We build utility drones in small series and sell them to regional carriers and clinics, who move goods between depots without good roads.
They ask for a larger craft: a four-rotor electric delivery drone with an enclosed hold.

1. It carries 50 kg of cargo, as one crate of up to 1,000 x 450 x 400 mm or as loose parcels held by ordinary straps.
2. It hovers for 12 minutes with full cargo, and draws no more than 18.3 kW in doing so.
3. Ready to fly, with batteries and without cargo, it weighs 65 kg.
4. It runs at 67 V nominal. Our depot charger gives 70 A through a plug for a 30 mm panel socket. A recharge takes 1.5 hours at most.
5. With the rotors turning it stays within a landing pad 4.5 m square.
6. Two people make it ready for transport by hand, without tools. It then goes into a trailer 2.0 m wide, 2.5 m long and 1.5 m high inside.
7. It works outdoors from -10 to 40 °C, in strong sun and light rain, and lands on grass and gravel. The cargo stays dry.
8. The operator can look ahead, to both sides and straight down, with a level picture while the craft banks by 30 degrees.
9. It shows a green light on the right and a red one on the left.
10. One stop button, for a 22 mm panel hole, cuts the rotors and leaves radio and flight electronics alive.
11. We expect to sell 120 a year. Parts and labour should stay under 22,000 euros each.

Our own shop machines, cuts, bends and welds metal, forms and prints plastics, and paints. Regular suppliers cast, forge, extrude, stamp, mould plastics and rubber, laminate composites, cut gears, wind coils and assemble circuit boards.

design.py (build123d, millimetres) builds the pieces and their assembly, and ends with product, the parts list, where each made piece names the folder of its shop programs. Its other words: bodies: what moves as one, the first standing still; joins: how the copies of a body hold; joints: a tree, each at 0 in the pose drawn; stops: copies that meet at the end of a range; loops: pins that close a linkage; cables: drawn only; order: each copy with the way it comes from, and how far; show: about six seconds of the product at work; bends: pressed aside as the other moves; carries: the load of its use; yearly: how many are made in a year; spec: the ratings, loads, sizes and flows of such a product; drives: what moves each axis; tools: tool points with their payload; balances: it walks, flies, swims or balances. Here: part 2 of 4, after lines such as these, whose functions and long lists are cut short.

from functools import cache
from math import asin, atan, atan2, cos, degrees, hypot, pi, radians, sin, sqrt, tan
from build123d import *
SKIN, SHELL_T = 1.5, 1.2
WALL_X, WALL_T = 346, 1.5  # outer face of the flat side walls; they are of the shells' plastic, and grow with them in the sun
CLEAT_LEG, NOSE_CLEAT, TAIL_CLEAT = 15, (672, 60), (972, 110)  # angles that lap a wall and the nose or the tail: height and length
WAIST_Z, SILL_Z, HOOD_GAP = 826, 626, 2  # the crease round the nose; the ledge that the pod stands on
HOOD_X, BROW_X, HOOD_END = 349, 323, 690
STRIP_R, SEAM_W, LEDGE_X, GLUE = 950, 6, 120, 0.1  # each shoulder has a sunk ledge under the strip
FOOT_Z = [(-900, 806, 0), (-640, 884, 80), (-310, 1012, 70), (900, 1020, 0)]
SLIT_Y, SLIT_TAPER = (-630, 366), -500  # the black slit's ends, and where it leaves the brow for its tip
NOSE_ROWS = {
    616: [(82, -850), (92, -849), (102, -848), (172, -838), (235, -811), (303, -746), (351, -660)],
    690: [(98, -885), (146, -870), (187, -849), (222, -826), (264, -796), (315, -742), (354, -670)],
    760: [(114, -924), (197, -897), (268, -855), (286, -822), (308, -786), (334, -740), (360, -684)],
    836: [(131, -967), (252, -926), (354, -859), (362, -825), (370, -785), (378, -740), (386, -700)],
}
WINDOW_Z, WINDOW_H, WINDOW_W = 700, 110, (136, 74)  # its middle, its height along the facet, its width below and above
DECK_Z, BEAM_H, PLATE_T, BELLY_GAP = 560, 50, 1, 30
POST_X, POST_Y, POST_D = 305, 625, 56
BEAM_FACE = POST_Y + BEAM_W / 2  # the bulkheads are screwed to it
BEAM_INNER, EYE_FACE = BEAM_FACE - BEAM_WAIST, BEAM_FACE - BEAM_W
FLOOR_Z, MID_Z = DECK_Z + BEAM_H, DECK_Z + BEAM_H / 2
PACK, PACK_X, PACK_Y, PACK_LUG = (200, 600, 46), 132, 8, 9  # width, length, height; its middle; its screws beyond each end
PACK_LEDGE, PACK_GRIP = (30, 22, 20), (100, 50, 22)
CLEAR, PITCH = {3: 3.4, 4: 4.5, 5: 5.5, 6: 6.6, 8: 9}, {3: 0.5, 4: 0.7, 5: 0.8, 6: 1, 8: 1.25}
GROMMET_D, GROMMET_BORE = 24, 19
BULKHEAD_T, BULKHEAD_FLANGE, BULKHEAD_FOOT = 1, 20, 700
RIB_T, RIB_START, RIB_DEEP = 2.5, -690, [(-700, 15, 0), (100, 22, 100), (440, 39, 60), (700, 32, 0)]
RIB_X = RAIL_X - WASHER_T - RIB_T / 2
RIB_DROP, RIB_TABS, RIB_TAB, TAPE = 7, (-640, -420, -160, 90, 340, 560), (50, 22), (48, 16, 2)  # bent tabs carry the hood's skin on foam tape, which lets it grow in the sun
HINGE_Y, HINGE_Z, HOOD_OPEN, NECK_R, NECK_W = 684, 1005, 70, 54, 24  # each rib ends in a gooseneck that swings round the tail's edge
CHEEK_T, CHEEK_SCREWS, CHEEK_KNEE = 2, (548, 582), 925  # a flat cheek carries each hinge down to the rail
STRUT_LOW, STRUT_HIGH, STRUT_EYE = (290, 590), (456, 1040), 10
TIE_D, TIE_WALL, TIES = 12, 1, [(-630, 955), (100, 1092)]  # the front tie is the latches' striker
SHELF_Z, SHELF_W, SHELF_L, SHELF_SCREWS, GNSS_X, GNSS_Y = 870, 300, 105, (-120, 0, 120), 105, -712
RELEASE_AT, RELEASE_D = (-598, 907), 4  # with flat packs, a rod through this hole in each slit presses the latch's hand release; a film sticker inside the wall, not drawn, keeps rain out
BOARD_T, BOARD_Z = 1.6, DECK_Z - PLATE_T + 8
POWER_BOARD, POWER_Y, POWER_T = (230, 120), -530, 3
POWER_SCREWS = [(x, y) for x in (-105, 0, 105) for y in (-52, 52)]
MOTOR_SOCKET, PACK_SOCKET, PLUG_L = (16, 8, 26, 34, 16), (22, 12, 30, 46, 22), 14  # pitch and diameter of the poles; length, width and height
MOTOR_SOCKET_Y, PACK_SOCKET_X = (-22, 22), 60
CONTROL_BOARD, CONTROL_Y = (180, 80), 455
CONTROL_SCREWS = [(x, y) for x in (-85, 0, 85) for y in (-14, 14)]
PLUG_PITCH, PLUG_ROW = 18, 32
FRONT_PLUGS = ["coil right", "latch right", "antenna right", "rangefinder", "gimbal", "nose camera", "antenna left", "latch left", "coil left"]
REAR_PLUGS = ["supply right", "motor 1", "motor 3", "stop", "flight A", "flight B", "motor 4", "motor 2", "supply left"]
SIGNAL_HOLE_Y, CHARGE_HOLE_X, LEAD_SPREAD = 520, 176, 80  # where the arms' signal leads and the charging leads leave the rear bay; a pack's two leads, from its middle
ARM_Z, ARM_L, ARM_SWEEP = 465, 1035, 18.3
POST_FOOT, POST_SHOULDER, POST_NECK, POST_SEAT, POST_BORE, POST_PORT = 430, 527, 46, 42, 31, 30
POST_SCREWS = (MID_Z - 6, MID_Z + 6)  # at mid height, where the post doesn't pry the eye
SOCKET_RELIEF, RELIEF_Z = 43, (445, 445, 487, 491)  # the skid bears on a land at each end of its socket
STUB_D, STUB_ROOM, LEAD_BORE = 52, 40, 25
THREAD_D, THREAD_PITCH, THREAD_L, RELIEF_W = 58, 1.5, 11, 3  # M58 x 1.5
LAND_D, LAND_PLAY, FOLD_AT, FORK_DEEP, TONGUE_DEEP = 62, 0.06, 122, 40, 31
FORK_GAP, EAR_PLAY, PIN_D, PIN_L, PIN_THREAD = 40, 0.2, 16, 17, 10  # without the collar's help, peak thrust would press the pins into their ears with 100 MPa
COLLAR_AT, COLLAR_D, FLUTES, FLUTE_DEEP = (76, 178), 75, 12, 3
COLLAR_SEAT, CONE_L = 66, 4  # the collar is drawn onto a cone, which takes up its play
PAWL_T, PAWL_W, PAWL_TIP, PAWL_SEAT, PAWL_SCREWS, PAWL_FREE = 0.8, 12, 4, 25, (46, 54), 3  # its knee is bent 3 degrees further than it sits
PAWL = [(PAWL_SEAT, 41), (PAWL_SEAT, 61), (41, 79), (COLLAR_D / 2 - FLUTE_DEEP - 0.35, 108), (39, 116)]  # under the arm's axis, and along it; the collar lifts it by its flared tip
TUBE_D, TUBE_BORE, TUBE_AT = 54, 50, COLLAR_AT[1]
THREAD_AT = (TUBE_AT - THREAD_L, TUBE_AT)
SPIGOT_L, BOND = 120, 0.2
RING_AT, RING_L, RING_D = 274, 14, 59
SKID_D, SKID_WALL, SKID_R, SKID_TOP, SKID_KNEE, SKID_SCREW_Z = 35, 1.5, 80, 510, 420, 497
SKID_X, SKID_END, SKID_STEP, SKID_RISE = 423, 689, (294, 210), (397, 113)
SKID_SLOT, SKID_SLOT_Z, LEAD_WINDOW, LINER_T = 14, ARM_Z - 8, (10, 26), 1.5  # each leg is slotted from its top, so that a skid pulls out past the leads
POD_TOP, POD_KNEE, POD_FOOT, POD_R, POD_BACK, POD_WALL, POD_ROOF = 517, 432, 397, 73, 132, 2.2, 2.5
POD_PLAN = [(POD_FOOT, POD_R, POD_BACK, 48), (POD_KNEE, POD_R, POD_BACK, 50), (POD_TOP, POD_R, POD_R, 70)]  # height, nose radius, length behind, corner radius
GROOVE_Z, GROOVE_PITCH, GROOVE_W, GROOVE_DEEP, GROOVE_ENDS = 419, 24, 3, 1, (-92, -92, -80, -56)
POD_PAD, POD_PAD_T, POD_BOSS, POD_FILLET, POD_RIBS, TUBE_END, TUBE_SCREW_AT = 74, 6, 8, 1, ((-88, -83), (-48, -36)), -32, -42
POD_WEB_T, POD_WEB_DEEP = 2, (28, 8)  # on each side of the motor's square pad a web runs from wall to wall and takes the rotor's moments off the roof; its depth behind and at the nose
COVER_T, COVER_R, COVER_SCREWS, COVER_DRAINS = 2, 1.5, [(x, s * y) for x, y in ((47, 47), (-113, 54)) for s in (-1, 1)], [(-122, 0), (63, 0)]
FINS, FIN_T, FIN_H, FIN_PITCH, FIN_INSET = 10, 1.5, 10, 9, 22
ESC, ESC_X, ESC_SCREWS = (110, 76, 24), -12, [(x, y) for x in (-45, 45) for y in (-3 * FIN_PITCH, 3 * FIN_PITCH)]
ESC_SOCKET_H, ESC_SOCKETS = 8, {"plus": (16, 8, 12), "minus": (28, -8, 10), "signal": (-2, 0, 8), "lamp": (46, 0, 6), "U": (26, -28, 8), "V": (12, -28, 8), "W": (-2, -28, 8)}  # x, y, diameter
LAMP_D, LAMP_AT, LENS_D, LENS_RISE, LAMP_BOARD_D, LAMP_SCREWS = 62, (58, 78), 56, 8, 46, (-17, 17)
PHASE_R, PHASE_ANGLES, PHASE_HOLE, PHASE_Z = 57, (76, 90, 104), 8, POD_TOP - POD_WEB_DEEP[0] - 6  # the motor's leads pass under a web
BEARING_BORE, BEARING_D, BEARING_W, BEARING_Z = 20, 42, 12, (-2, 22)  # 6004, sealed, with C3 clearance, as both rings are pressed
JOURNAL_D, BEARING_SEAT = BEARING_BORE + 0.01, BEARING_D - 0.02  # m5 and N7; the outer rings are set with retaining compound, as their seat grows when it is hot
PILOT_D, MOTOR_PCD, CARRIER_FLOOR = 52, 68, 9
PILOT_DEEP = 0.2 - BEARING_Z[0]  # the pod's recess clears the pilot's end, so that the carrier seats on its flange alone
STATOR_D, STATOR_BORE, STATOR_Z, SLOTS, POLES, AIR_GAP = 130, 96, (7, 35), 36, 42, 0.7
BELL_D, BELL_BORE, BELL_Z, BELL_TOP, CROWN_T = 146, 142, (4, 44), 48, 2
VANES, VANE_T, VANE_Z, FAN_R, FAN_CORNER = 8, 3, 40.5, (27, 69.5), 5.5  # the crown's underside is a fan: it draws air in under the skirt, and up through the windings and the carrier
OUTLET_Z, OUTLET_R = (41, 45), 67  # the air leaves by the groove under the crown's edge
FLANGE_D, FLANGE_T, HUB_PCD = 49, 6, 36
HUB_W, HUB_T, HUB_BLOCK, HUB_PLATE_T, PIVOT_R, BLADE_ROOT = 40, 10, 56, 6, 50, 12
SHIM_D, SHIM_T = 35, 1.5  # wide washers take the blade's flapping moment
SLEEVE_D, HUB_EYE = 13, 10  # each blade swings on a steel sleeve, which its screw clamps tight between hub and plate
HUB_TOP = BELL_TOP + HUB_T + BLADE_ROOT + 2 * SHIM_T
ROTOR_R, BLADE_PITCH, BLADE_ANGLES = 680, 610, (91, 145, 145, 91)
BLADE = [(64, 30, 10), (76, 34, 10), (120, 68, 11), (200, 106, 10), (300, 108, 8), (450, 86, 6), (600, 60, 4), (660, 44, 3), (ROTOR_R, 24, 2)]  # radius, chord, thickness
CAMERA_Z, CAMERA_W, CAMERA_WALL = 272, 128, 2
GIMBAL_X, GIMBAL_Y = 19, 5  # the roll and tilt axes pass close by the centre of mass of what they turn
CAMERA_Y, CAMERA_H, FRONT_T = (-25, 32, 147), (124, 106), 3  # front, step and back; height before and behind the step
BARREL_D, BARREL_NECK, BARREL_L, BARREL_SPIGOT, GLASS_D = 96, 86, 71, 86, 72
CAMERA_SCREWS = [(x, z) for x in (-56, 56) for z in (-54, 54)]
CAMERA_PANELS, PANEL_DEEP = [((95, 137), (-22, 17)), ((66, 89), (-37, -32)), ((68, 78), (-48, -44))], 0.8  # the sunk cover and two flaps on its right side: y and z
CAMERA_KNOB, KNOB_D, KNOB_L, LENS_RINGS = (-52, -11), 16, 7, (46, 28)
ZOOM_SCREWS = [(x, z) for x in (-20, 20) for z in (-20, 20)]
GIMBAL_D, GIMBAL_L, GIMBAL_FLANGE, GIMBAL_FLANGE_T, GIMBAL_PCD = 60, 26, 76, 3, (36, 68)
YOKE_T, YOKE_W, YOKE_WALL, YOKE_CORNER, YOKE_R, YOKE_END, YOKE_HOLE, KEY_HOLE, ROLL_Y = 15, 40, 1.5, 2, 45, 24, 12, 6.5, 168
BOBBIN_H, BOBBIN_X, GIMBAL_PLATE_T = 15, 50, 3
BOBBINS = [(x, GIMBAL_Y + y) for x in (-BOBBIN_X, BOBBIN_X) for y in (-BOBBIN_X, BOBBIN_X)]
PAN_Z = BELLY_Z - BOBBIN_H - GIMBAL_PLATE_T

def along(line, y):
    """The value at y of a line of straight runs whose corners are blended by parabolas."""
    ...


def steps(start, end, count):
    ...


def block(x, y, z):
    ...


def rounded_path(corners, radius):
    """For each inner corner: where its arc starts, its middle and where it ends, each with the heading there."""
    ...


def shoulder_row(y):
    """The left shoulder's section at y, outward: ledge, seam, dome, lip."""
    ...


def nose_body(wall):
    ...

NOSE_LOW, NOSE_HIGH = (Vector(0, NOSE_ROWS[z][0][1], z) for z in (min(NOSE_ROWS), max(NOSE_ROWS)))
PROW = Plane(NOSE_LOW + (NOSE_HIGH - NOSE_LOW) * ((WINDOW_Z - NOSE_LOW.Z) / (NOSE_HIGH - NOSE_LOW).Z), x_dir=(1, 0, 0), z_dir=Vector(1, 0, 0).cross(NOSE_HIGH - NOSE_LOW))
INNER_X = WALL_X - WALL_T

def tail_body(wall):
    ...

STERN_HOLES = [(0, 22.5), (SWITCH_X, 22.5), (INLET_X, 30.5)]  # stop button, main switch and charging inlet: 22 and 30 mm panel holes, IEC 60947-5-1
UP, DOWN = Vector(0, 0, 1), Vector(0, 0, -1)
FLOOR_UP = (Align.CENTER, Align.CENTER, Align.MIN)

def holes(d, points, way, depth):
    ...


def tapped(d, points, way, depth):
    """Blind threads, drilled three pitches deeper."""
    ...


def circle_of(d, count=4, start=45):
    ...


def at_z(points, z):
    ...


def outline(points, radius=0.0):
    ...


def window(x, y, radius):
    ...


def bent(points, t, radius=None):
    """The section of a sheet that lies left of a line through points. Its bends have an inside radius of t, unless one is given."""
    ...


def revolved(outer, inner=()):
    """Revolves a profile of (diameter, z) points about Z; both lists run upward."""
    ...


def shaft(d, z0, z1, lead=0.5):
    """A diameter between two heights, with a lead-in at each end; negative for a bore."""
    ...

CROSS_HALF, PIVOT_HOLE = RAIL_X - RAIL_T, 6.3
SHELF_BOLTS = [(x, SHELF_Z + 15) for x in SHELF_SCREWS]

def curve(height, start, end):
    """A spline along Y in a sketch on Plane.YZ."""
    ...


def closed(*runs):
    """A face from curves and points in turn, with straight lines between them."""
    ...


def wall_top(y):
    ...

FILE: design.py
def cleat_seat(body, z, way):
    """Where the inside of the nose or the tail meets the left wall at z: the point, the way inward along the wall, and the angle between the two."""
    hit = lambda x: max(body.find_intersection_points(Axis((x, 0, z), (0, way, 0))), key=lambda found: found[0].Y * way)
    point, normal = hit(INNER_X - GLUE)[0], hit(INNER_X - CLEAT_LEG / 4)[1]
    into = Vector(0, -normal.Y, -normal.Z)
    return point + into * (GLUE / into.dot(into)), into.normalized(), 180 - normal.get_angle(Vector(1, 0, 0))


def cleat(angle, length):
    with BuildPart() as part:
        with BuildSketch():
            add(bent([Vector(CLEAT_LEG, 0).rotate(Axis.Z, angle), (0, 0), (CLEAT_LEG, 0)], WALL_T))
        extrude(amount=length / 2, both=True)
    return part.part


def make_nose_cleat():
    return cleat(cleat_seat(nose_body(SKIN), NOSE_CLEAT[0], -1)[2], NOSE_CLEAT[1])


def make_tail_cleat():
    return cleat(cleat_seat(tail_body(SKIN), TAIL_CLEAT[0], 1)[2], TAIL_CLEAT[1])


SLIT_T, SLIT_TAPE, SLIT_TAPES = 1, (48, 16, 2.3), (-490, -390, -210, -30, 140, 320)
SLIT_X = WALL_X + SLIT_TAPE[2]


def make_slit_insert():
    """It is taped to the side wall, and hides the shell's upper flange."""
    foot = lambda y: along(FOOT_Z, y) + 1
    with BuildPart() as slit:
        with BuildSketch(Plane.YZ):
            add(closed(curve(foot, SLIT_Y[0], SLIT_Y[1] - 10), curve(wall_top, SLIT_Y[1], SLIT_TAPER), (SLIT_Y[0], foot(SLIT_Y[0]) + 2)))
            with Locations(RELEASE_AT):
                Circle(RELEASE_D / 2, mode=Mode.SUBTRACT)
        extrude(amount=SLIT_T)
    return slit.part


BEZEL_W, BEZEL_T, PANE_T = 6, 3, 2


def nose_opening(inset):
    """The trapezoid on the nose's facet, set in from its outer edge."""
    slant = (WINDOW_W[0] - WINDOW_W[1]) / 2 / WINDOW_H
    half = [((WINDOW_W[0] + WINDOW_W[1]) / 4 - slant * y - inset * hypot(1, slant), y) for y in (inset - WINDOW_H / 2, WINDOW_H / 2 - inset)]
    return outline(half + [(-x, y) for x, y in half[::-1]], 9 - inset)


PROW_T = 1.5


def make_prow_panel():
    """It carries the centre strip on down the nose."""
    (low, low_x), (high, high_x) = ((PROW.to_local_coords(point).Y, NOSE_ROWS[z][0][0]) for point, z in ((NOSE_LOW, min(NOSE_ROWS)), (NOSE_HIGH, max(NOSE_ROWS))))
    half = [(low_x + (high_x - low_x) * (y - low) / (high - low) - 1, y) for y in ((z - WINDOW_Z) / PROW.y_dir.Z for z in (SILL_Z + 4, WAIST_Z - HOOD_GAP))]
    with BuildPart() as panel:
        with BuildSketch():
            add(outline(half + [(-x, y) for x, y in half[::-1]], 1))
            add(nose_opening(-0.3), mode=Mode.SUBTRACT)
        extrude(amount=PROW_T)
    return panel.part


def make_window_bezel():
    with BuildPart() as bezel:
        with BuildSketch():
            add(nose_opening(0))
            add(nose_opening(BEZEL_W), mode=Mode.SUBTRACT)
        extrude(amount=BEZEL_T)
    return bezel.part


def make_nose_window():
    with BuildPart() as pane:
        with BuildSketch():
            add(nose_opening(BEZEL_W + 0.3))
        extrude(amount=PANE_T)
    return pane.part


SHELF_T, SHELF_WINDOW = 1, (110, 70)


def make_antenna_shelf():
    with BuildPart() as shelf:
        with BuildSketch(Plane.YZ):
            back = -BEAM_FACE - BULKHEAD_T
            add(bent([(back - SHELF_L, SHELF_Z), (back, SHELF_Z), (back, SHELF_Z + 25)], SHELF_T))
        extrude(amount=SHELF_W / 2, both=True)
        holes(CLEAR[4], [(x, back, z) for x, z in SHELF_BOLTS], (0, -1, 0), SHELF_T)
        holes(12, [(s * GNSS_X, GNSS_Y, SHELF_Z) for s in (-1, 1)], UP, SHELF_T)
        with BuildSketch(Plane.XY.offset(SHELF_Z)), Locations((0, GNSS_Y)):
            RectangleRounded(*SHELF_WINDOW, 12)
        extrude(amount=SHELF_T, mode=Mode.SUBTRACT)
    return shelf.part


# ---- The hood's frame
def under_hood(x, y):
    """The height of the hood's inside, on a shoulder or its lip."""
    def top(x, y):
        half = shoulder_row(y)
        if x > BROW_X:
            return half[-2].Z + (half[-1].Z - half[-2].Z) * (x - BROW_X) / (half[-1].X - BROW_X)
        (a, b, c), t = half[-6:-1:2], (x - half[-6].X) / (BROW_X - half[-6].X)
        return a.Z * (1 - t) * (1 - 2 * t) + 4 * b.Z * t * (1 - t) + c.Z * t * (2 * t - 1)
    return top(x, y) - SKIN * sqrt(1 + (top(x + 0.5, y) - top(x - 0.5, y)) ** 2 + (top(x, y + 0.5) - top(x, y - 0.5)) ** 2)


def tab_plane(y, side=1):
    """The top of a rib's tab, one tape's thickness under the hood: X runs along the bend, and the origin is the bend's outer corner."""
    edge, x = RIB_X + RIB_T / 2, RIB_X - RIB_TAB[1] / 2
    normal = Vector(under_hood(x - 0.5, y) - under_hood(x + 0.5, y), under_hood(x, y - 0.5) - under_hood(x, y + 0.5), 1).normalized()
    z = under_hood(x, y) - (TAPE[2] + (edge - x) * normal.X) / normal.Z
    return Plane((side * edge, y, z), Vector(0, normal.Z, -normal.Y) * side, (side * normal.X, normal.Y, normal.Z))


def make_left_hood_rib():
    top = lambda y: under_hood(RIB_X + RIB_T / 2, y) - RIB_DROP * sqrt(1 + (under_hood(RIB_X, y + 0.5) - under_hood(RIB_X, y - 0.5)) ** 2)
    with BuildPart() as rib:
        with BuildSketch(Plane.YZ.offset(RIB_X)):
            add(closed(curve(top, RIB_START, HINGE_Y - 10), (HINGE_Y - 10, HINGE_Z), (HINGE_Y - NECK_R, HINGE_Z - NECK_W / 2), (HINGE_Y - NECK_R - NECK_W, HINGE_Z - NECK_W / 2),
                       curve(lambda y: top(y) - along(RIB_DEEP, y), HINGE_Y - 105, RIB_START + 30), (RIB_START, top(RIB_START) - 8)))
            with Locations((HINGE_Y, HINGE_Z)):
                Circle(NECK_R, mode=Mode.SUBTRACT)
                SlotCenterPoint((-NECK_R / 2, 0), (0, 0), NECK_W)
            for y, z in (*TIES, STRUT_HIGH):
                add(outline([(y - 13, z - 12), (y + 13, z - 12), (y + 50, top(y + 50) - 12), (y - 50, top(y - 50) - 12)]))
            with Locations(*TIES):
                Circle(TIE_D / 2 + GLUE, mode=Mode.SUBTRACT)
            with Locations(STRUT_HIGH, (HINGE_Y, HINGE_Z)):
                Circle(PIVOT_HOLE / 2, mode=Mode.SUBTRACT)
        extrude(amount=RIB_T / 2, both=True)
        for tab in map(tab_plane, RIB_TABS):
            section = Plane(tab.origin, (1, 0, 0), -tab.x_dir)
            with BuildSketch(section):
                add(bent([(0, -RIB_DROP - 4), (0, 0), tuple(section.to_local_coords(tab.origin + tab.y_dir * RIB_TAB[1]))[:2]], RIB_T))
            extrude(amount=RIB_TAB[0] / 2, both=True)
    return rib.part


def make_right_hood_rib():
    with BuildPart() as rib:
        add(mirror(make_left_hood_rib(), Plane.YZ, mode=Mode.PRIVATE))
    return rib.part


TIE_HALF = RIB_X + 6


def make_hood_tie():
    with BuildPart() as tie:
        with BuildSketch(Plane.YZ):
            Circle(TIE_D / 2)
            Circle(TIE_D / 2 - TIE_WALL, mode=Mode.SUBTRACT)
        extrude(amount=TIE_HALF, both=True)
    return tie.part


SEAL_T, SEAL_SQUEEZE = 1.5, 0.5


def make_hood_seal():
    """A rubber lip along the side wall's top."""
    top = lambda y: under_hood(INNER_X - SEAL_T / 2, y) + SEAL_SQUEEZE
    with BuildPart() as seal:
        with BuildSketch(Plane.YZ):
            add(closed(curve(top, -600, 600), curve(lambda y: wall_top(y) - 9, 600, -600)))
        extrude(amount=SEAL_T)
    return seal.part


def make_hinge_cheek():
    front, rear = CHEEK_SCREWS[0] - 10, EYE_FACE - 2
    with BuildPart() as cheek:
        with BuildSketch(Plane.YZ):
            add(outline([(front, DECK_Z + 10), (rear, DECK_Z + 10), (rear, FLOOR_Z + 4), (BEAM_FACE - 4, CHEEK_KNEE), (HINGE_Y + 16, HINGE_Z - 2), (HINGE_Y - 3, HINGE_Z + 18),
                         (BEAM_FACE - 33, CHEEK_KNEE + 12), (front + 6, FLOOR_Z)], 6))
        extrude(amount=CHEEK_T)
        holes(PIVOT_HOLE, [(0, HINGE_Y, HINGE_Z)], (1, 0, 0), CHEEK_T)
        holes(CLEAR[5], [(0, y, MID_Z) for y in CHEEK_SCREWS], (1, 0, 0), CHEEK_T)
    return cheek.part


BACKING, BACKING_T = (130, 70), 1.5


def make_button_plate():
    """It spreads a blow on the stop button, or a pull on the charging plug, over the tail's flat."""
    with BuildPart() as plate:
        with BuildSketch():
            RectangleRounded(*BACKING, 10)
            for x, d in STERN_HOLES:
                with Locations((x, 0)):
                    Circle(d / 2, mode=Mode.SUBTRACT)
        extrude(amount=BACKING_T)
    return plate.part


# ---- Posts, arms and skids. The arm's pieces lie along Z from the post's axis, with X upward
POST_OUTSIDE = [*shaft(POST_D, POST_FOOT, POST_SHOULDER, 1.5), (POST_NECK, POST_SHOULDER), (POST_NECK, DECK_Z), (POST_SEAT - 0.04, DECK_Z), *shaft(POST_SEAT - 0.04, DECK_Z, FLOOR_Z - 1, 1)[2:]]
SOCKET_D = SKID_D + 0.2
POST_INSIDE = [*shaft(SOCKET_D, POST_FOOT, SKID_TOP, -1)[:2], *zip((SOCKET_D, SOCKET_RELIEF, SOCKET_RELIEF, SOCKET_D), RELIEF_Z), (SOCKET_D, SKID_TOP), (POST_BORE, SKID_TOP),
               *shaft(POST_BORE, SKID_TOP, FLOOR_Z - 1, -2)[2:]]
POST_SCREW_ANGLES = (90 + ARM_SWEEP, -90 - ARM_SWEEP)  # either side, so that one post suits all four corners


def make_post():
    """The arm leaves it along +X."""
    with BuildPart() as post:
        revolved(POST_OUTSIDE, POST_INSIDE)
        holes(POST_PORT, [(0, 0, ARM_Z)], (1, 0, 0), POST_D)
        holes(6, [(0, 0, SKID_SCREW_Z)], (-1, 0, 0), POST_D)
        for a in map(radians, POST_SCREW_ANGLES):
            holes(6, [(0, 0, z) for z in POST_SCREWS], (cos(a), sin(a), 0), POST_D)
    return post.part


def make_lead_guide():
    # It lines the skid's leg and its slot, and stays in the post, so that the leads touch no metal edge
    d, (wide, high) = POST_BORE - BOND, LEAD_WINDOW
    with BuildPart() as guide:
        with BuildSketch(Plane.YZ), Locations((0, ARM_Z)):
            SlotOverall(high + 2 * LINER_T, wide + 2 * LINER_T, rotation=90)
        extrude(amount=SKID_D)
        Cylinder(SKID_D / 2 - BOND, SKID_TOP, align=FLOOR_UP, mode=Mode.INTERSECT)
        revolved(shaft(d, ARM_Z - POST_PORT / 2 - 2, POST_SHOULDER))
        holes(d - 2 * LINER_T, [(0, 0, 0)], UP, POST_SHOULDER)
        with BuildSketch(Plane.YZ), Locations((0, ARM_Z)):
            SlotOverall(high, wide, rotation=90)
        extrude(amount=SKID_D, mode=Mode.SUBTRACT)
    return guide.part


LAND = LAND_D - LAND_PLAY
EAR_END = 22  # the ears are ball-ended about the pins, and cut off this far beyond them
STUB_START, SADDLE_D, PIN_SEAT, PIN_HOLE = 12, POST_D + 0.2, PIN_D - 0.03, PIN_D + 0.03
STUB_OUTSIDE = [(STUB_D, STUB_START), (STUB_D, COLLAR_AT[0] - 8), (COLLAR_SEAT, COLLAR_AT[0] - 1), (COLLAR_SEAT, COLLAR_AT[0]), (LAND, COLLAR_AT[0] + CONE_L), (LAND, FOLD_AT)]
STUB_INSIDE = [(STUB_ROOM, STUB_START), (STUB_ROOM, FOLD_AT - FORK_DEEP - 7), (LEAD_BORE, FOLD_AT - FORK_DEEP - 7), (LEAD_BORE, FOLD_AT + EAR_END)]
PAWL_FLAT = (PAWL[0][1] - 1, PAWL[1][1] + 2)


def ear_ball():
    add(Solid.make_sphere(LAND / 2, Plane((0, 0, FOLD_AT))) & block((-40, 40), (-40, 40), (FOLD_AT - EAR_END, FOLD_AT + EAR_END)))


def make_arm_stub():
    """Its fork is cut after welding, square to the post."""
    with BuildPart() as stub:
        revolved(STUB_OUTSIDE)
        ear_ball()
        for (d, z0), (_, z1) in (STUB_INSIDE[:2], STUB_INSIDE[2:]):
            holes(d, [(0, 0, z0)], UP, z1 - z0)
        holes(SADDLE_D, [(-STUB_D, 0, 0)], (1, 0, 0), 2 * STUB_D)  # the saddle that is welded to the post
        add(block((-FORK_GAP / 2, FORK_GAP / 2), (-40, 40), (FOLD_AT - FORK_DEEP, 200)), mode=Mode.SUBTRACT)
        holes(PIN_SEAT, [(-40, 0, FOLD_AT)], (1, 0, 0), 80)
        add(block((-40, -PAWL_SEAT), (-40, 40), PAWL_FLAT), mode=Mode.SUBTRACT)
        holes(3, [(0, 0, z) for z in PAWL_SCREWS], (-1, 0, 0), STUB_D)
    return stub.part


PIN_OUTSIDE = shaft(PIN_D, 0, PIN_L, 0.3)


def make_fold_pin():
    # Its thread takes a puller, so that an arm comes off whole
    with BuildPart() as pin:
        revolved(PIN_OUTSIDE)
        holes(PIN_THREAD, [(0, 0, 0)], UP, PIN_L)
    return pin.part


def make_collar_pawl():
    # A leaf spring under the stub. It clicks into the collar's flutes, and keeps the collar from turning back
    knee, heel, tip = (Vector(-r, 0, z) for r, z in PAWL[2:])
    reach = (tip - knee).length
    with BuildPart() as pawl:
        with BuildSketch(Plane.XZ):
            add(bent([(-r, z) for r, z in PAWL], PAWL_T, 4 * PAWL_T))
        extrude(amount=PAWL_W / 2, both=True)
        with BuildSketch(Plane(knee, heel - knee, (heel - knee).cross(Vector(0, 1, 0)))):
            add([outline([(3, s * PAWL_W / 2), (12, s * PAWL_TIP / 2), (reach + 1, s * PAWL_TIP / 2), (reach + 1, s * PAWL_W), (3, s * PAWL_W)]) for s in (-1, 1)])
        extrude(amount=PAWL_W, both=True, mode=Mode.SUBTRACT)
        holes(CLEAR[3], [(0, 0, z) for z in PAWL_SCREWS], (-1, 0, 0), STUB_D)
    return pawl.part


SPIGOT_D, SPIGOT_END = TUBE_BORE - BOND, TUBE_AT + SPIGOT_L
LAND_END, RELIEF_D = THREAD_AT[0] - RELIEF_W, THREAD_D - 2.4
ROOT_OUTSIDE = [(LAND, FOLD_AT), *shaft(LAND, FOLD_AT, LAND_END)[2:], (RELIEF_D, LAND_END), *shaft(THREAD_D, *THREAD_AT, 1.2), (SPIGOT_D, TUBE_AT), *shaft(SPIGOT_D, TUBE_AT, SPIGOT_END, 0.8)[2:]]
ROOT_INSIDE = [(LEAD_BORE, FOLD_AT - EAR_END), (LEAD_BORE, TUBE_AT - 8), (44, TUBE_AT - 8), (44, SPIGOT_END)]
TONGUE = FORK_GAP - EAR_PLAY
ROOT_SCREW_AT, TUBE_HOLE = RING_AT + RING_L / 2, 5.1  # a screw at each end of the tube, both on one line, sets the rotor's axis parallel to the fold's and backs the bond


def make_arm_root():
    with BuildPart() as root:
        revolved(ROOT_OUTSIDE)
        ear_ball()
        for (d, z0), (_, z1) in (ROOT_INSIDE[:2], ROOT_INSIDE[2:]):
            holes(d, [(0, 0, z0)], UP, z1 - z0)
        for x in ((-40, -TONGUE / 2), (-LEAD_BORE / 2, LEAD_BORE / 2), (TONGUE / 2, 40)):
            add(block(x, (-40, 40), (0, FOLD_AT + TONGUE_DEEP)), mode=Mode.SUBTRACT)
        holes(PIN_HOLE, [(-40, 0, FOLD_AT)], (1, 0, 0), 80)
        holes(5, [(0, 0, ROOT_SCREW_AT)], (-1, 0, 0), TUBE_D)
    return root.part


COLLAR_SECTION = [(r * cos(a), r * sin(a)) for k in range(FLUTES) for share, r in ((0, COLLAR_D / 2), (0.25, COLLAR_D / 2), (0.5, COLLAR_D / 2), (0.62, COLLAR_D / 2 - FLUTE_DEEP), (0.88, COLLAR_D / 2 - FLUTE_DEEP))
                  for a in [2 * pi * (k + share + 0.25) / FLUTES]]
COLLAR_OUTSIDE = shaft(COLLAR_D + 1, *COLLAR_AT, 2.5)
COLLAR_INSIDE = [(COLLAR_SEAT, COLLAR_AT[0]), (LAND_D, COLLAR_AT[0] + CONE_L), (LAND_D, THREAD_AT[0] - 1), (THREAD_D, THREAD_AT[0] - 1), (THREAD_D, COLLAR_AT[1])]


def make_lock_collar():
    with BuildPart() as collar:
        revolved(COLLAR_OUTSIDE, COLLAR_INSIDE)
        with BuildSketch():
            add(outline(COLLAR_SECTION))
        extrude(amount=COLLAR_AT[1], mode=Mode.INTERSECT)
    return collar.part


RING_OUTSIDE, RING_INSIDE = shaft(RING_D, 0, RING_L, 0.6), shaft(TUBE_D + BOND, 0, RING_L, -0.4)


def make_stop_ring():
    with BuildPart() as ring:
        revolved(RING_OUTSIDE, RING_INSIDE)
        holes(TUBE_HOLE, [(0, 0, RING_L / 2)], (-1, 0, 0), RING_D)
    return ring.part


def make_arm_tube():
    with BuildPart() as tube:
        revolved(shaft(TUBE_D, TUBE_AT, ARM_L + TUBE_END, 0.2), shaft(TUBE_BORE, TUBE_AT, ARM_L + TUBE_END, -0.2))
        holes(TUBE_HOLE, [(0, 0, ROOT_SCREW_AT), (0, 0, ARM_L + TUBE_SCREW_AT)], (-1, 0, 0), TUBE_D)
    return tube.part


SKID_HALF = [(POST_X, POST_Y, SKID_TOP), (POST_X, POST_Y, SKID_KNEE), (SKID_X, SKID_END, SKID_D / 2), (SKID_X, SKID_STEP[0], SKID_D / 2), (SKID_RISE[0], SKID_STEP[1], SKID_RISE[1])]
SKID_PATH = [Vector(x, -y, z) for x, y, z in SKID_HALF] + [Vector(p) for p in SKID_HALF[::-1]]
SKID_LEGS = [Plane((POST_X, end * POST_Y, 0), UP, (cos(radians(ARM_SWEEP)), end * sin(radians(ARM_SWEEP)), 0)) for end in (-1, 1)]  # each faces its arm
SKID_HOLES = [(6.2, leg.origin + UP * SKID_SCREW_Z, -leg.z_dir) for leg in SKID_LEGS]
SKID_HOLES += [(3, Vector(SKID_X, end * 450, SKID_D / 2), DOWN) for end in (-1, 1)]  # drains


def make_skid():
    """The left one."""
    with BuildPart() as skid:
        with BuildLine() as path:
            last = SKID_PATH[0]
            for (start, _), (middle, _), (end, _) in rounded_path(SKID_PATH, SKID_R):
                Line(last, start)
                ThreePointArc(start, middle, last := end)
            Line(last, SKID_PATH[-1])
        with BuildSketch(Plane(SKID_PATH[0], z_dir=DOWN)):
            Circle(SKID_D / 2)
            Circle(SKID_D / 2 - SKID_WALL, mode=Mode.SUBTRACT)
        sweep(path=path.wire())
        for d, centre, way in SKID_HOLES:
            holes(d, [centre], way, SKID_D)
        with BuildSketch(*SKID_LEGS):
            SlotCenterPoint((SKID_TOP, 0), (SKID_SLOT_Z, 0), SKID_SLOT)
        extrude(amount=SKID_D, mode=Mode.SUBTRACT)
    return skid.part


# ---- Motor pods: X points outward from the rotor's axis
def pod_plan(z, radius, back, corner, nose=True):
    d = corner * (1 - sqrt(0.5))
    front = Edge.make_three_point_arc((0, -radius, z), (radius, 0, z), (0, radius, z)) if nose else Edge.make_line((0, -radius, z), (0, radius, z))
    edges = [front, Edge.make_line((0, radius, z), (corner - back, radius, z)),
             Edge.make_three_point_arc((corner - back, radius, z), (d - back, radius - d, z), (-back, radius - corner, z)), Edge.make_line((-back, radius - corner, z), (-back, corner - radius, z)),
             Edge.make_three_point_arc((-back, corner - radius, z), (d - back, d - radius, z), (corner - back, -radius, z)), Edge.make_line((corner - back, -radius, z), (0, -radius, z))]
    return Wire(edges)


def pod_body(wall=0.0, below=0.0, above=0.0):
    """The pod's outside set in by wall, and drawn out below and above."""
    slope = (POD_BACK - POD_R) / (POD_TOP - POD_KNEE)
    foot, knee, top = POD_PLAN
    rows = [(foot[0] - below, foot[1] - wall, foot[2] - wall, foot[3] - wall), (knee[0] - wall * (hypot(1, slope) - 1) / slope, knee[1] - wall, knee[2] - wall, knee[3] - wall),
            (top[0] + above, top[1] - wall, top[2] - wall * hypot(1, slope) - above * slope, top[3] - wall - max(above, 0))]
    nose = Solid.make_cylinder(POD_R - wall, rows[2][0] - rows[0][0], Plane((0, 0, rows[0][0]), x_dir=(0, -1, 0), z_dir=UP), 180)
    return nose + Solid.make_loft([pod_plan(*row, nose=False) for row in rows], ruled=True)


def ridges(body):
    """The sharp outside edges."""
    for edge in body.edges():
        normals = [face.normal_at(edge @ 0.5) for face in body.faces() if edge in face.edges()]
        if normals[0].get_angle(normals[-1]) > 20 and not body.is_inside(edge @ 0.5 + (normals[0] - normals[-1]) * 0.1):
            yield edge


def pod_room(below):
    # The hollow that the core forms, less the motor's pad and its two webs, the tube's two ribs and the cover's bosses
    saddle, half, (low, high) = TUBE_D / 2 + 4, POD_PAD / 2, (POD_TOP - deep for deep in POD_WEB_DEEP)
    profile = outline([(-POD_BACK, low), (POD_RIBS[1][1], low), (POD_R, high), (POD_R, POD_TOP + 5), (-POD_BACK, POD_TOP + 5)])
    inside = [Solid.extrude(Plane.XZ.offset(s * half) * profile, (0, -s * POD_WEB_T, 0)) for s in (-1, 1)]
    inside += [block((POD_RIBS[1][1], half), (-half, half), (POD_TOP - POD_PAD_T, POD_TOP + 5)), block(POD_RIBS[1], (-half, half), (low, POD_TOP + 5))]
    for x in POD_RIBS:
        inside.append(block(x, (-saddle, saddle), (ARM_Z, POD_TOP + 5)) + Solid.make_cylinder(saddle, x[1] - x[0], Plane((x[0], 0, ARM_Z), z_dir=(1, 0, 0))))
    inside.append(block(POD_RIBS[1], (-6, 6), (TUBE_SCREW_Z, ARM_Z)))
    for x, y in COVER_SCREWS:
        out = Vector(x if x > 0 else x - POD_PLAN[0][3] + POD_BACK, y).normalized()
        web = Plane((x, y, POD_FOOT - 10), x_dir=out).location * block((0, 15), (-POD_BOSS / 2, POD_BOSS / 2), (0, 140))
        inside.append(web + Solid.make_cylinder(POD_BOSS / 2, 140, Plane((x, y, POD_FOOT - 10))))
    room = pod_body(POD_WALL, below, -POD_ROOF)
    for solid in inside:
        room -= solid
    return room.fillet(POD_FILLET, [edge for edge in ridges(room) if edge.bounding_box().max.Z > POD_FOOT])


def pod_grooves():
    """They follow the flanks and run straight out on the nose."""
    lands = pod_body(GROOVE_DEEP) + block((0, POD_R), (GROOVE_DEEP - POD_R, POD_R - GROOVE_DEEP), (POD_FOOT, POD_TOP))
    return [block((back, POD_R / 2), sorted((s * 50, s * 90)), (z - GROOVE_W / 2, z + GROOVE_W / 2)) - lands for k, back in enumerate(GROOVE_ENDS) for z in [GROOVE_Z + k * GROOVE_PITCH] for s in (-1, 1)]


TUBE_SCREW_Z = ARM_Z - TUBE_BORE / 2 - 10
PHASE_HOLES = [(PHASE_R * cos(radians(a)), PHASE_R * sin(radians(a))) for a in PHASE_ANGLES]
SHAFT_HOLE, TUBE_BORE_END = 34, TUBE_END - 2


def make_motor_pod():
    with BuildPart() as pod:
        add(pod_body())
        add(pod_grooves(), mode=Mode.SUBTRACT)
        add(pod_room(2), mode=Mode.SUBTRACT)
        holes(TUBE_D + BOND, [(TUBE_BORE_END, 0, ARM_Z)], (-1, 0, 0), POD_BACK)
        holes(LAMP_D + BOND, [(LAMP_AT[0], 0, ARM_Z)], (1, 0, 0), POD_R)
        holes(PILOT_D, [(0, 0, POD_TOP)], DOWN, PILOT_DEEP)
        for d, points in ((SHAFT_HOLE, [(0, 0)]), (CLEAR[6], circle_of(MOTOR_PCD)), (PHASE_HOLE, PHASE_HOLES)):
            holes(d, at_z(points, POD_TOP), DOWN, POD_PAD_T + 1)
        holes(5, [(TUBE_SCREW_AT, 0, TUBE_SCREW_Z)], UP, 15)
        tapped(4, at_z(COVER_SCREWS, POD_FOOT), UP, 10)
    return pod.part


def cover_plan(inset=0.0):
    return pod_plan(0, *(size - inset for size in POD_PLAN[0][1:]))


FIN_Y = [FIN_PITCH * (k - (FINS - 1) / 2) for k in range(FINS)]

def make_pod_cover():
    # The motor controller's heat sink. Thermal paste beds the controller on it, and it on the pod's faced rim, so that the fins and the whole casting
    # in the rotor's wash shed the 115 W of a loaded hover, at about 3 W/K
    with BuildPart() as cover:
        with BuildSketch():
            add(Face(cover_plan()))
        extrude(amount=COVER_T)
        fillet(cover.edges().group_by(Axis.Z)[0], COVER_R)
        with BuildSketch():
            with Locations(*[(0, y) for y in FIN_Y]):
                Rectangle(2 * POD_BACK, FIN_T)
            add(Face(cover_plan(FIN_INSET)), mode=Mode.INTERSECT)
        extrude(amount=-FIN_H)
        for d, points in ((CLEAR[4], COVER_SCREWS + COVER_DRAINS), (CLEAR[3], [(ESC_X + x, y) for x, y in ESC_SCREWS])):
            holes(d, at_z(points, 0), UP, COVER_T)
    return cover.part


LAMP_FLOOR, LENS_SEAT = LAMP_AT[0] + 4, LAMP_AT[1] - 3
LAMP_OUTSIDE = [(LAMP_D + 2, LAMP_AT[0]), (LAMP_D + 2, LAMP_AT[0] + 2.5), (LAMP_D, LAMP_AT[0] + 2.5), *shaft(LAMP_D, *LAMP_AT)[2:]]
LAMP_LEAD_HOLE = 8
LAMP_INSIDE = [(LAMP_LEAD_HOLE, LAMP_AT[0]), (LAMP_LEAD_HOLE, LAMP_FLOOR), (LENS_D - 3, LAMP_FLOOR), (LENS_D - 3, LENS_SEAT), (LENS_D + BOND, LENS_SEAT), (LENS_D + BOND, LAMP_AT[1])]


def make_lamp_housing():
    with BuildPart() as housing:
        revolved(LAMP_OUTSIDE, LAMP_INSIDE)
        holes(3, [(0, y, LAMP_AT[0]) for y in LAMP_SCREWS], UP, LAMP_FLOOR - LAMP_AT[0])
    return housing.part


LENS_EDGE = 4


def make_lamp_lens():
    with BuildPart() as lens:
        with BuildSketch(Plane.XZ):
            with BuildLine():
                Polyline((0, LENS_EDGE + LENS_RISE), (0, 0), (LENS_D / 2, 0), (LENS_D / 2, LENS_EDGE))
                TangentArc((0, LENS_EDGE + LENS_RISE), (LENS_D / 2, LENS_EDGE), tangent=(1, 0))
            make_face()
        revolve(axis=Axis.Z)
    return lens.part


def make_lamp_board():
    with BuildPart() as board:
        Cylinder(LAMP_BOARD_D / 2, BOARD_T, align=FLOOR_UP)
        holes(3.2, [(0, y, 0) for y in LAMP_SCREWS], UP, BOARD_T)
        holes(LAMP_LEAD_HOLE, [(0, 0, 0)], UP, BOARD_T)
    return board.part


# ---- Motors and propellers
SEAT_TOP = BEARING_Z[1] + BEARING_W
CARRIER_TOP, CARRIER_HUB, CARRIER_RING = SEAT_TOP + 2, 48, STATOR_BORE - 5
CARRIER_OUTSIDE = [*shaft(PILOT_D - 0.06, BEARING_Z[0], 0, 0.4)[:2], (PILOT_D - 0.06, 0), (STATOR_BORE + 3, 0), (STATOR_BORE + 3, STATOR_Z[0]), (STATOR_BORE - 0.06, STATOR_Z[0]), *shaft(STATOR_BORE - 0.06, 0, CARRIER_TOP)[2:]]
CARRIER_INSIDE = [*shaft(BEARING_SEAT, BEARING_Z[0], SEAT_TOP, -0.5)[:2], (BEARING_SEAT, SEAT_TOP), (BEARING_D - 5, SEAT_TOP), (BEARING_D - 5, CARRIER_TOP)]
CARRIER_VENT, CARRIER_VENTS, DUCT_H = 16, circle_of(MOTOR_PCD + 2, start=0), 5  # a duct under each vent lets air in and water out


def make_stator_carrier():
    with BuildPart() as carrier:
        revolved(CARRIER_OUTSIDE, CARRIER_INSIDE)
        with BuildSketch(Plane.XY.offset(CARRIER_FLOOR)):
            Circle(CARRIER_RING / 2)
            Circle(CARRIER_HUB / 2, mode=Mode.SUBTRACT)
        extrude(amount=CARRIER_TOP, mode=Mode.SUBTRACT)
        holes(6, at_z(circle_of(MOTOR_PCD), 0), UP, CARRIER_FLOOR)
        holes(CARRIER_VENT, at_z(CARRIER_VENTS, 0), UP, CARRIER_FLOOR)
        with PolarLocations(CARRIER_VENTS[0][0], len(CARRIER_VENTS)):
            Box(STATOR_BORE / 2, CARRIER_VENT, DUCT_H, align=(Align.MIN, Align.CENTER, Align.MIN), mode=Mode.SUBTRACT)
    return carrier.part


MAGNET_Z = (STATOR_Z[0] - 0.5, STATOR_Z[1] + 0.5)
BELL_OUTSIDE = [*shaft(BELL_D, *BELL_Z, 0.4)[:2], *shaft(BELL_D, BELL_Z[0], BELL_TOP, 1.5)[2:]]
BELL_INSIDE = [*shaft(BELL_BORE, *BELL_Z, -0.4)[:2], (BELL_BORE, MAGNET_Z[1]), (BELL_BORE - 2, MAGNET_Z[1]), (BELL_BORE - 2, VANE_Z), (FLANGE_D + 1, VANE_Z), (FLANGE_D + 1, BELL_Z[1]),
               (BEARING_BORE, BELL_Z[1]), (BEARING_BORE, BELL_TOP)]


def fan_pocket():
    """The room between two vanes, about the X axis."""
    half = pi / VANES
    apex = VANE_T / 2 / sin(half)
    with BuildSketch(mode=Mode.PRIVATE) as pocket:
        Circle(FAN_R[1])
        Circle(FAN_R[0], mode=Mode.SUBTRACT)
        add(outline([(-apex, 0), *((-apex - BELL_D * cos(half), s * BELL_D * sin(half)) for s in (-1, 1))]), mode=Mode.INTERSECT)
        fillet(pocket.vertices(), FAN_CORNER)
    return pocket.face()


def make_motor_bell():
    pocket = fan_pocket()
    with BuildPart() as bell:
        revolved(BELL_OUTSIDE, BELL_INSIDE)
        holes(CLEAR[6], at_z(circle_of(HUB_PCD), BELL_TOP), DOWN, 6)
        with BuildSketch(Plane.XY.offset(VANE_Z)), PolarLocations(0, VANES):
            add(pocket)
        extrude(amount=BELL_TOP - CROWN_T - VANE_Z, mode=Mode.SUBTRACT)
        with BuildSketch(Plane.XY.offset(OUTLET_Z[0])):
            Circle(BELL_D)
            RegularPolygon(OUTLET_R, VANES, major_radius=False, rotation=180 / VANES, mode=Mode.SUBTRACT)
        extrude(amount=OUTLET_Z[1] - OUTLET_Z[0], mode=Mode.SUBTRACT)
    return bell.part


SHAFT_END, SHAFT_TOP, FLANGE_Z = BEARING_Z[0] + 0.5, BELL_TOP + 5, BELL_Z[1] - FLANGE_T
SHAFT_OUTSIDE = [*shaft(JOURNAL_D, SHAFT_END, SEAT_TOP)[:2], (JOURNAL_D, SEAT_TOP), (26, SEAT_TOP), (26, FLANGE_Z), *shaft(FLANGE_D, FLANGE_Z, BELL_Z[1], 0.3), (BEARING_BORE - 0.04, BELL_Z[1]), *shaft(BEARING_BORE - 0.04, 0, SHAFT_TOP)[2:]]
SHAFT_THREAD, SHAFT_HOLLOW = 17, (14, 29)
THRUST_WASHER, THRUST_T = (23, 8.4), 4  # DIN 6340 M8: it clamps both inner rings against the shaft's shoulder


def make_motor_shaft():
    with BuildPart() as part:
        revolved(SHAFT_OUTSIDE)
        tapped(8, [(0, 0, SHAFT_END)], UP, SHAFT_THREAD)
        holes(SHAFT_HOLLOW[0], [(0, 0, SHAFT_TOP)], DOWN, SHAFT_HOLLOW[1])
        holes(6, at_z(circle_of(HUB_PCD), FLANGE_Z), UP, FLANGE_T)
    return part.part


SPACER_L = BEARING_Z[1] - BEARING_Z[0] - BEARING_W
INNER_SPACER, OUTER_SPACER = ((shaft(outer, 0, SPACER_L, 0.3), shaft(inner, 0, SPACER_L, -0.3)) for outer, inner in ((25, BEARING_BORE + 0.1), (BEARING_D - 0.1, BEARING_D - 5)))


def make_inner_spacer():
    with BuildPart() as spacer:
        revolved(*INNER_SPACER)
    return spacer.part


def make_outer_spacer():
    with BuildPart() as spacer:
        revolved(*OUTER_SPACER)
    return spacer.part


PIVOTS = [(-PIVOT_R, 0), (PIVOT_R, 0)]
HUB_L, HUB_CORNER = 2 * PIVOT_R + SHIM_D + 1, 16


def make_propeller_hub():
    with BuildPart() as hub:
        with BuildSketch(Plane.XY.offset(BELL_TOP)):
            RectangleRounded(HUB_L, HUB_W, HUB_CORNER)
        extrude(amount=HUB_T)
        add(block((-HUB_BLOCK / 2, HUB_BLOCK / 2), (-HUB_W / 2, HUB_W / 2), (BELL_TOP, HUB_TOP)))
        for d, points in ((BEARING_BORE, [(0, 0)]), (CLEAR[6], circle_of(HUB_PCD)), (8, PIVOTS)):
            holes(d, at_z(points, BELL_TOP), UP, HUB_TOP)
        holes(HUB_EYE, [(0, -HUB_W / 2, (BELL_TOP + HUB_TOP) / 2)], (0, 1, 0), HUB_W)
    return hub.part


def make_hub_plate():
    # Bare where the hub, the sleeves and the screws' heads bear on it, so that the screws clamp metal to metal
    with BuildPart() as plate:
        with BuildSketch():
            RectangleRounded(HUB_L, HUB_W, HUB_CORNER)
        extrude(amount=HUB_PLATE_T)
        for d, points in ((12, [(0, 0)]), (CLEAR[6], circle_of(HUB_PCD)), (8.3, PIVOTS)):
            holes(d, at_z(points, 0), UP, HUB_PLATE_T)
    return plate.part


def blade(hand):
    """Along +X from the rotor's axis; hand 1 runs anticlockwise from above."""
    sections = []
    for radius, chord, thick in BLADE:
        twist = atan(BLADE_PITCH / (2 * pi * max(radius, 180))) * min(max(radius - BLADE[1][0], 0) / 70, 1)
        camber = 0.04 * chord * (radius > BLADE[1][0])
        place = lambda u, side: Vector(radius, hand * chord * (0.42 - u), 4 * camber * u * (1 - u) + side * (thick * 1.25 * sqrt(u) * (1 - u) + 0.3 * u)).rotate(Axis.X, hand * degrees(twist))
        points = [place(u, 1) for u in (1, 0.7, 0.4, 0.16, 0.04)] + [place(0, 0)] + [place(u, -1) for u in (0.04, 0.16, 0.4, 0.7, 1)]
        sections.append(Wire([Edge.make_spline(points, parameters=steps(0, 1, 10)), Edge.make_line(points[-1], points[0])]))
    with BuildPart() as part:
        add(Solid.make_loft(sections))
        with BuildSketch():
            with Locations((PIVOT_R + 4, 0)):
                SlotOverall(HUB_W + 8, HUB_W)
            with Locations((PIVOT_R, 0)):
                Circle(SLEEVE_D / 2 + 0.03, mode=Mode.SUBTRACT)
        extrude(amount=BLADE_ROOT / 2, both=True)
    return part.part


def make_stator():
    low, high = STATOR_Z
    with BuildPart() as stator:
        with BuildSketch(Plane.XY.offset(low)):
            Circle(STATOR_D / 2)
            with PolarLocations(STATOR_D / 2 - 5, SLOTS, 180 / SLOTS):
                Rectangle(14, 2.4, mode=Mode.SUBTRACT)
            Circle(STATOR_BORE / 2, mode=Mode.SUBTRACT)
        extrude(amount=high - low)
        with PolarLocations(PHASE_R + 1, SLOTS), Locations((0, 0, (low + high) / 2)):
            Box(10, 7.6, high - low + 9)
    return stator.part


def make_magnet_ring():
    with BuildPart() as ring:
        with BuildSketch(Plane.XY.offset(MAGNET_Z[0])):
            Circle(BELL_BORE / 2 - 0.05)
            Circle(BELL_BORE / 2 - 2.5, mode=Mode.SUBTRACT)
            with PolarLocations(STATOR_D / 2 + AIR_GAP + 1.6, POLES):
                Rectangle(3.2, 8)
        extrude(amount=MAGNET_Z[1] - MAGNET_Z[0])
    return ring.part


# ---- Camera: X across, Y aft and Z up from the middle of its tilt axis
FRONT_Y, STEP_Y, BACK_Y = (y - GIMBAL_Y for y in CAMERA_Y)
TILT_SCREWS = circle_of(GIMBAL_PCD[1])


def camera_box(inset):
    x = (inset - CAMERA_W / 2, CAMERA_W / 2 - inset)
    return block(x, (FRONT_Y, STEP_Y - inset), (inset - CAMERA_H[0] / 2, CAMERA_H[0] / 2 - inset)) + block(x, (FRONT_Y, BACK_Y - inset), (inset - CAMERA_H[1] / 2, CAMERA_H[1] / 2 - inset))


def make_camera_housing():
    with BuildPart() as housing:
        add(camera_box(0))
        fillet(housing.edges().filter_by(Axis.Y), 3)
        add(camera_box(CAMERA_WALL), mode=Mode.SUBTRACT)
        with BuildSketch(Plane.YZ.offset(-CAMERA_W / 2)):
            add([window([end - GIMBAL_Y for end in y], z, 1.5) for y, z in CAMERA_PANELS])
        extrude(amount=PANEL_DEEP, mode=Mode.SUBTRACT)
        with BuildSketch(Plane.XZ.offset(-BACK_Y)), Locations(CAMERA_KNOB):
            Circle(KNOB_D / 2)
        extrude(amount=-KNOB_L)
        for x, z in CAMERA_SCREWS:
            add(block((x - 6.5, x + 6.5), (FRONT_Y, FRONT_Y + 14), (z - 6.5, z + 6.5)))
        for y, z in TILT_SCREWS:
            add(Solid.make_cylinder(4.5, 9, Plane((CAMERA_W / 2, y, z), z_dir=(-1, 0, 0))))
        holes(2.3, [(x, FRONT_Y, z) for x, z in CAMERA_SCREWS], (0, 1, 0), 14)
        holes(2.3, [(CAMERA_W / 2, y, z) for y, z in TILT_SCREWS], (-1, 0, 0), 9)
        holes(10, [(CAMERA_W / 2, 0, 0)], (-1, 0, 0), 9)
        holes(CLEAR[3], [(x, BACK_Y, z) for x, z in ZOOM_SCREWS], (0, -1, 0), CAMERA_WALL)
    return housing.part


def make_camera_front():
    with BuildPart() as front:
        with BuildSketch():
            RectangleRounded(CAMERA_W, CAMERA_H[0], 3)
            Circle(BARREL_SPIGOT / 2 + 0.15, mode=Mode.SUBTRACT)
        extrude(amount=FRONT_T)
        holes(CLEAR[3], at_z(CAMERA_SCREWS, 0), UP, FRONT_T)
    return front.part


GLASS_Z = BARREL_L - 14
BARREL_OUTSIDE = [(BARREL_SPIGOT, -FRONT_T), (BARREL_SPIGOT, 0), (BARREL_D, 0), (BARREL_D, 8), (BARREL_NECK, 10), (BARREL_NECK, BARREL_L - 24), *shaft(BARREL_D, BARREL_L - 22, BARREL_L, 1)[1:]]
BARREL_INSIDE = [(BARREL_NECK - 4, -FRONT_T), (BARREL_NECK - 4, GLASS_Z - 6), (GLASS_D - 10, GLASS_Z - 2), (GLASS_D - 10, GLASS_Z), (GLASS_D + 0.4, GLASS_Z), (GLASS_D + 0.4, BARREL_L)]


def make_lens_barrel():
    with BuildPart() as barrel:
        revolved(BARREL_OUTSIDE, BARREL_INSIDE)
    return barrel.part


TILT_X, PAN_ARM_Y, PAN_ARM_Z = CAMERA_W / 2 + GIMBAL_L, ROLL_Y - GIMBAL_Y + YOKE_T + GIMBAL_L, PAN_Z - GIMBAL_L - CAMERA_Z


def yoke_holes(u, v):
    """For each wall at a motor: the diameter, the places, and the way into the tube. The far wall lets the screws and their key through."""
    rows = []
    for seat, way in ((Plane.YZ.offset(u - YOKE_T), Vector(1, 0, 0)), (Plane.XZ.offset(-v), Vector(0, -1, 0))):
        screws = [seat.from_local_coords(p) for p in circle_of(GIMBAL_PCD[0])]
        rows += [(YOKE_HOLE, [seat.origin], way), (CLEAR[3], screws, way), (KEY_HOLE, [p + way * YOKE_T for p in screws], -way)]
    return rows


def yoke(u, v):
    # A bent box tube whose outside is X = u and Y = v. It hangs on one motor's rotor by that last face, and carries the next motor inside its other leg;
    # both axes cross at the origin, and the lead runs within
    with BuildPart() as arm:
        x, y = u - YOKE_T / 2, v - YOKE_T / 2
        with BuildLine() as path:
            FilletPolyline((x, -YOKE_END), (x, y), (-YOKE_END, y), radius=YOKE_R)
        with BuildSketch(Plane.XZ.offset(YOKE_END)), Locations((x, 0)):
            RectangleRounded(YOKE_T, YOKE_W, YOKE_CORNER)
            RectangleRounded(YOKE_T - 2 * YOKE_WALL, YOKE_W - 2 * YOKE_WALL, YOKE_CORNER - YOKE_WALL, mode=Mode.SUBTRACT)
        sweep(path=path.wire())
        for d, points, way in yoke_holes(u, v):
            holes(d, points, way, YOKE_WALL)
    return arm.part


ROLL_ARM, PAN_ARM = (TILT_X + YOKE_T - GIMBAL_X, ROLL_Y - GIMBAL_Y + YOKE_T), (PAN_ARM_Y + YOKE_T, PAN_ARM_Z)


def make_roll_arm():
    return yoke(*ROLL_ARM)


def make_pan_arm():
    return yoke(*PAN_ARM)


def make_gimbal_plate():
    with BuildPart() as plate:
        with BuildSketch():
            RectangleRounded(2 * BOBBIN_X + 20, 2 * BOBBIN_X + 20, 10)
        extrude(amount=GIMBAL_PLATE_T)
        for d, points in ((CLEAR[4], [(x, y - GIMBAL_Y) for x, y in BOBBINS]), (CLEAR[3], [(GIMBAL_X + x, y) for x, y in circle_of(GIMBAL_PCD[0])]), (20, circle_of(88, start=0))):
            holes(d, at_z(points, 0), UP, GIMBAL_PLATE_T)
    return plate.part


# ---- Boards
def socket_mouth(size):
    """How far it lies from the pins."""
    return size[2] - size[0] / 2


SOCKETS = [(MOTOR_SOCKET, Pos(s * (POWER_BOARD[0] / 2 - socket_mouth(MOTOR_SOCKET)), y) * Rot(0, 0, 90 - 90 * s)) for s in (-1, 1) for y in MOTOR_SOCKET_Y]
SOCKETS += [(PACK_SOCKET, Pos(s * PACK_SOCKET_X, POWER_BOARD[1] / 2 - socket_mouth(PACK_SOCKET)) * Rot(0, 0, 90)) for s in (-1, 1)]
POLES_AT = [[tuple(round(v) for v in (place * Pos(0, s * size[0] / 2)).position)[:2] for s in (1, -1)] for size, place in SOCKETS]  # plus, which is on the key's side in every socket, and minus
POLE_PLAY = 0.3
PLUGS = {name: (PLUG_PITCH * (k - 4), s * PLUG_ROW) for s, row in ((-1, FRONT_PLUGS), (1, REAR_PLUGS)) for k, name in enumerate(row)}


def board(size, t, screws, poles=()):
    with BuildPart() as part:
        with BuildSketch():
            RectangleRounded(*size, 3)
        extrude(amount=t)
        holes(3.2, at_z(screws, 0), UP, t)
        for (socket, _), pair in zip(SOCKETS, poles):
            holes(socket[1] + POLE_PLAY, at_z(pair, 0), UP, t)
    return part.part


def make_distribution_board():
    return board(POWER_BOARD, POWER_T, POWER_SCREWS, POLES_AT)


def make_control_board():
    return board(CONTROL_BOARD, BOARD_T, CONTROL_SCREWS)


# ---- Bought units
def make_battery(side):
    """Ring lugs are bolted from above to its two front ledges, plus by M8 on the outer side and minus by M6. An angled plug goes down into the rear ledge,
    for the converter, the charging inlet and the main switch. Each end has a sunk handle."""
    w, length, h = PACK
    with BuildPart() as pack:
        Box(w, length, h, align=FLOOR_UP)
        chamfer(pack.edges().group_by(Axis.Z)[-1], 2)
        Box(30, length + 2 * PACK_LUG + 14, 3, align=FLOOR_UP)
        holes(CLEAR[5], [(0, end * (length / 2 + PACK_LUG), 0) for end in (-1, 1)], UP, 3)
        with Locations(*[(0, end * (length / 2 - PACK_GRIP[1] / 2 - 6), h) for end in (-1, 1)]):
            Box(*PACK_GRIP, align=(Align.CENTER, Align.CENTER, Align.MAX), mode=Mode.SUBTRACT)
            Box(PACK_GRIP[0], 14, 5, align=(Align.CENTER, Align.CENTER, Align.MAX))
        for x, end, d in ((side, -1, 16), (-side, -1, 12), (side, 1, 20)):
            with Locations((x * LEAD_SPREAD, end * (length + PACK_LEDGE[1]) / 2)):
                Box(*PACK_LEDGE, align=FLOOR_UP)
                Cylinder(d / 2, PACK_LEDGE[2] + 12, align=FLOOR_UP)
    return pack.part


def make_motor_controller():
    """Each lead ends in a single plug of its own size, which passes the arm's bores."""
    with BuildPart() as controller:
        add(cased(ESC))
        for x, y, d in ESC_SOCKETS.values():
            with Locations((x, y, ESC[2])):
                Cylinder(d / 2, ESC_SOCKET_H, align=FLOOR_UP)
        holes(3, at_z(ESC_SCREWS, 0), UP, 6)
    return controller.part


def flanged_unit(size, screws, hole):
    """A case with a lug at each end of X."""
    with BuildPart() as unit:
        Box(*size, align=FLOOR_UP)
        fillet(unit.edges().filter_by(Axis.Z), 4)
        with BuildSketch():
            SlotCenterToCenter(screws[1] - screws[0], 11)
        extrude(amount=3)
        holes(hole, [(x, 0, 0) for x in screws], UP, 3)
    return unit.part


def cased(size):
    with BuildPart() as unit:
        Box(*size, align=FLOOR_UP)
        fillet(unit.edges().filter_by(Axis.Z), 4)
    return unit.part


def power_socket(size):
    """Its mouth faces +X; a cut corner on the plus side keys it."""
    pitch, d, _, w, h = size
    with BuildPart() as socket:
        add(block((-pitch / 2, socket_mouth(size)), (-w / 2, w / 2), (0, h)))
        add(plug_nose(size), mode=Mode.SUBTRACT)
        add([Solid.make_cylinder(d / 2, POWER_T + 2, Plane((0, s * pitch / 2, 0), z_dir=DOWN)) for s in (-1, 1)])
    return socket.part


def plug_nose(size, tight=0.0):
    w, h = size[3] / 2 - 2 + tight / 2, size[4]
    return Solid.extrude(Plane.YZ.offset(socket_mouth(size) - 12) * outline([(-w, 2), (w, 2), (w, h - 6), (w - 4, h - 2), (-w, h - 2)]), (12, 0, 0))


def power_plug(size):
    with BuildPart() as plug:
        add(block((socket_mouth(size), socket_mouth(size) + PLUG_L), (-size[3] / 2, size[3] / 2), (0.5, size[4])))
        add(plug_nose(size, 0.05))
    return plug.part


def make_tube_cap():
    with BuildPart() as cap:
        for inset, length in ((0, 1.5), (YOKE_WALL - 0.02, -7)):
            with BuildSketch():
                RectangleRounded(YOKE_W - 2 * inset, YOKE_T - 2 * inset, YOKE_CORNER - inset)
            extrude(amount=length)
    return cap.part


def round_unit(outer, inner=()):
    with BuildPart() as unit:
        revolved(outer, inner)
    return unit.part


def plain(d, z0, z1):
    return [(d, z0), (d, z1)]


def make_grommet(t, d=GROMMET_D, bore=GROMMET_BORE):
    return round_unit([*plain(d + 4, -1.5, 0), *plain(d, 0, t), *plain(d + 4, t, t + 1.5)], plain(bore, -1.5, t + 1.5))


def make_gimbal_stator():
    """Its back is Z = 0."""
    with BuildPart() as stator:
        revolved(plain(GIMBAL_D, 0, 10), [*plain(0, 0, 2), *plain(20.06, 2, 4), *plain(16.06, 4, 10)])
        holes(3, at_z(circle_of(GIMBAL_PCD[0]), 0), UP, 7)
    return stator.part


def make_gimbal_rotor():
    flange = GIMBAL_L - GIMBAL_FLANGE_T
    with BuildPart() as rotor:
        revolved([*plain(20, 2.05, 3.95), *plain(16, 3.95, 10.5), *plain(GIMBAL_D, 10.5, flange), *plain(GIMBAL_FLANGE, flange, GIMBAL_L)])
        holes(CLEAR[3], at_z(TILT_SCREWS, flange), UP, GIMBAL_FLANGE_T)
        holes(3, at_z(circle_of(GIMBAL_PCD[0]), GIMBAL_L), DOWN, 7)
    return rotor.part


ZOOM_L, ZOOM_LENS_L = 110, 115
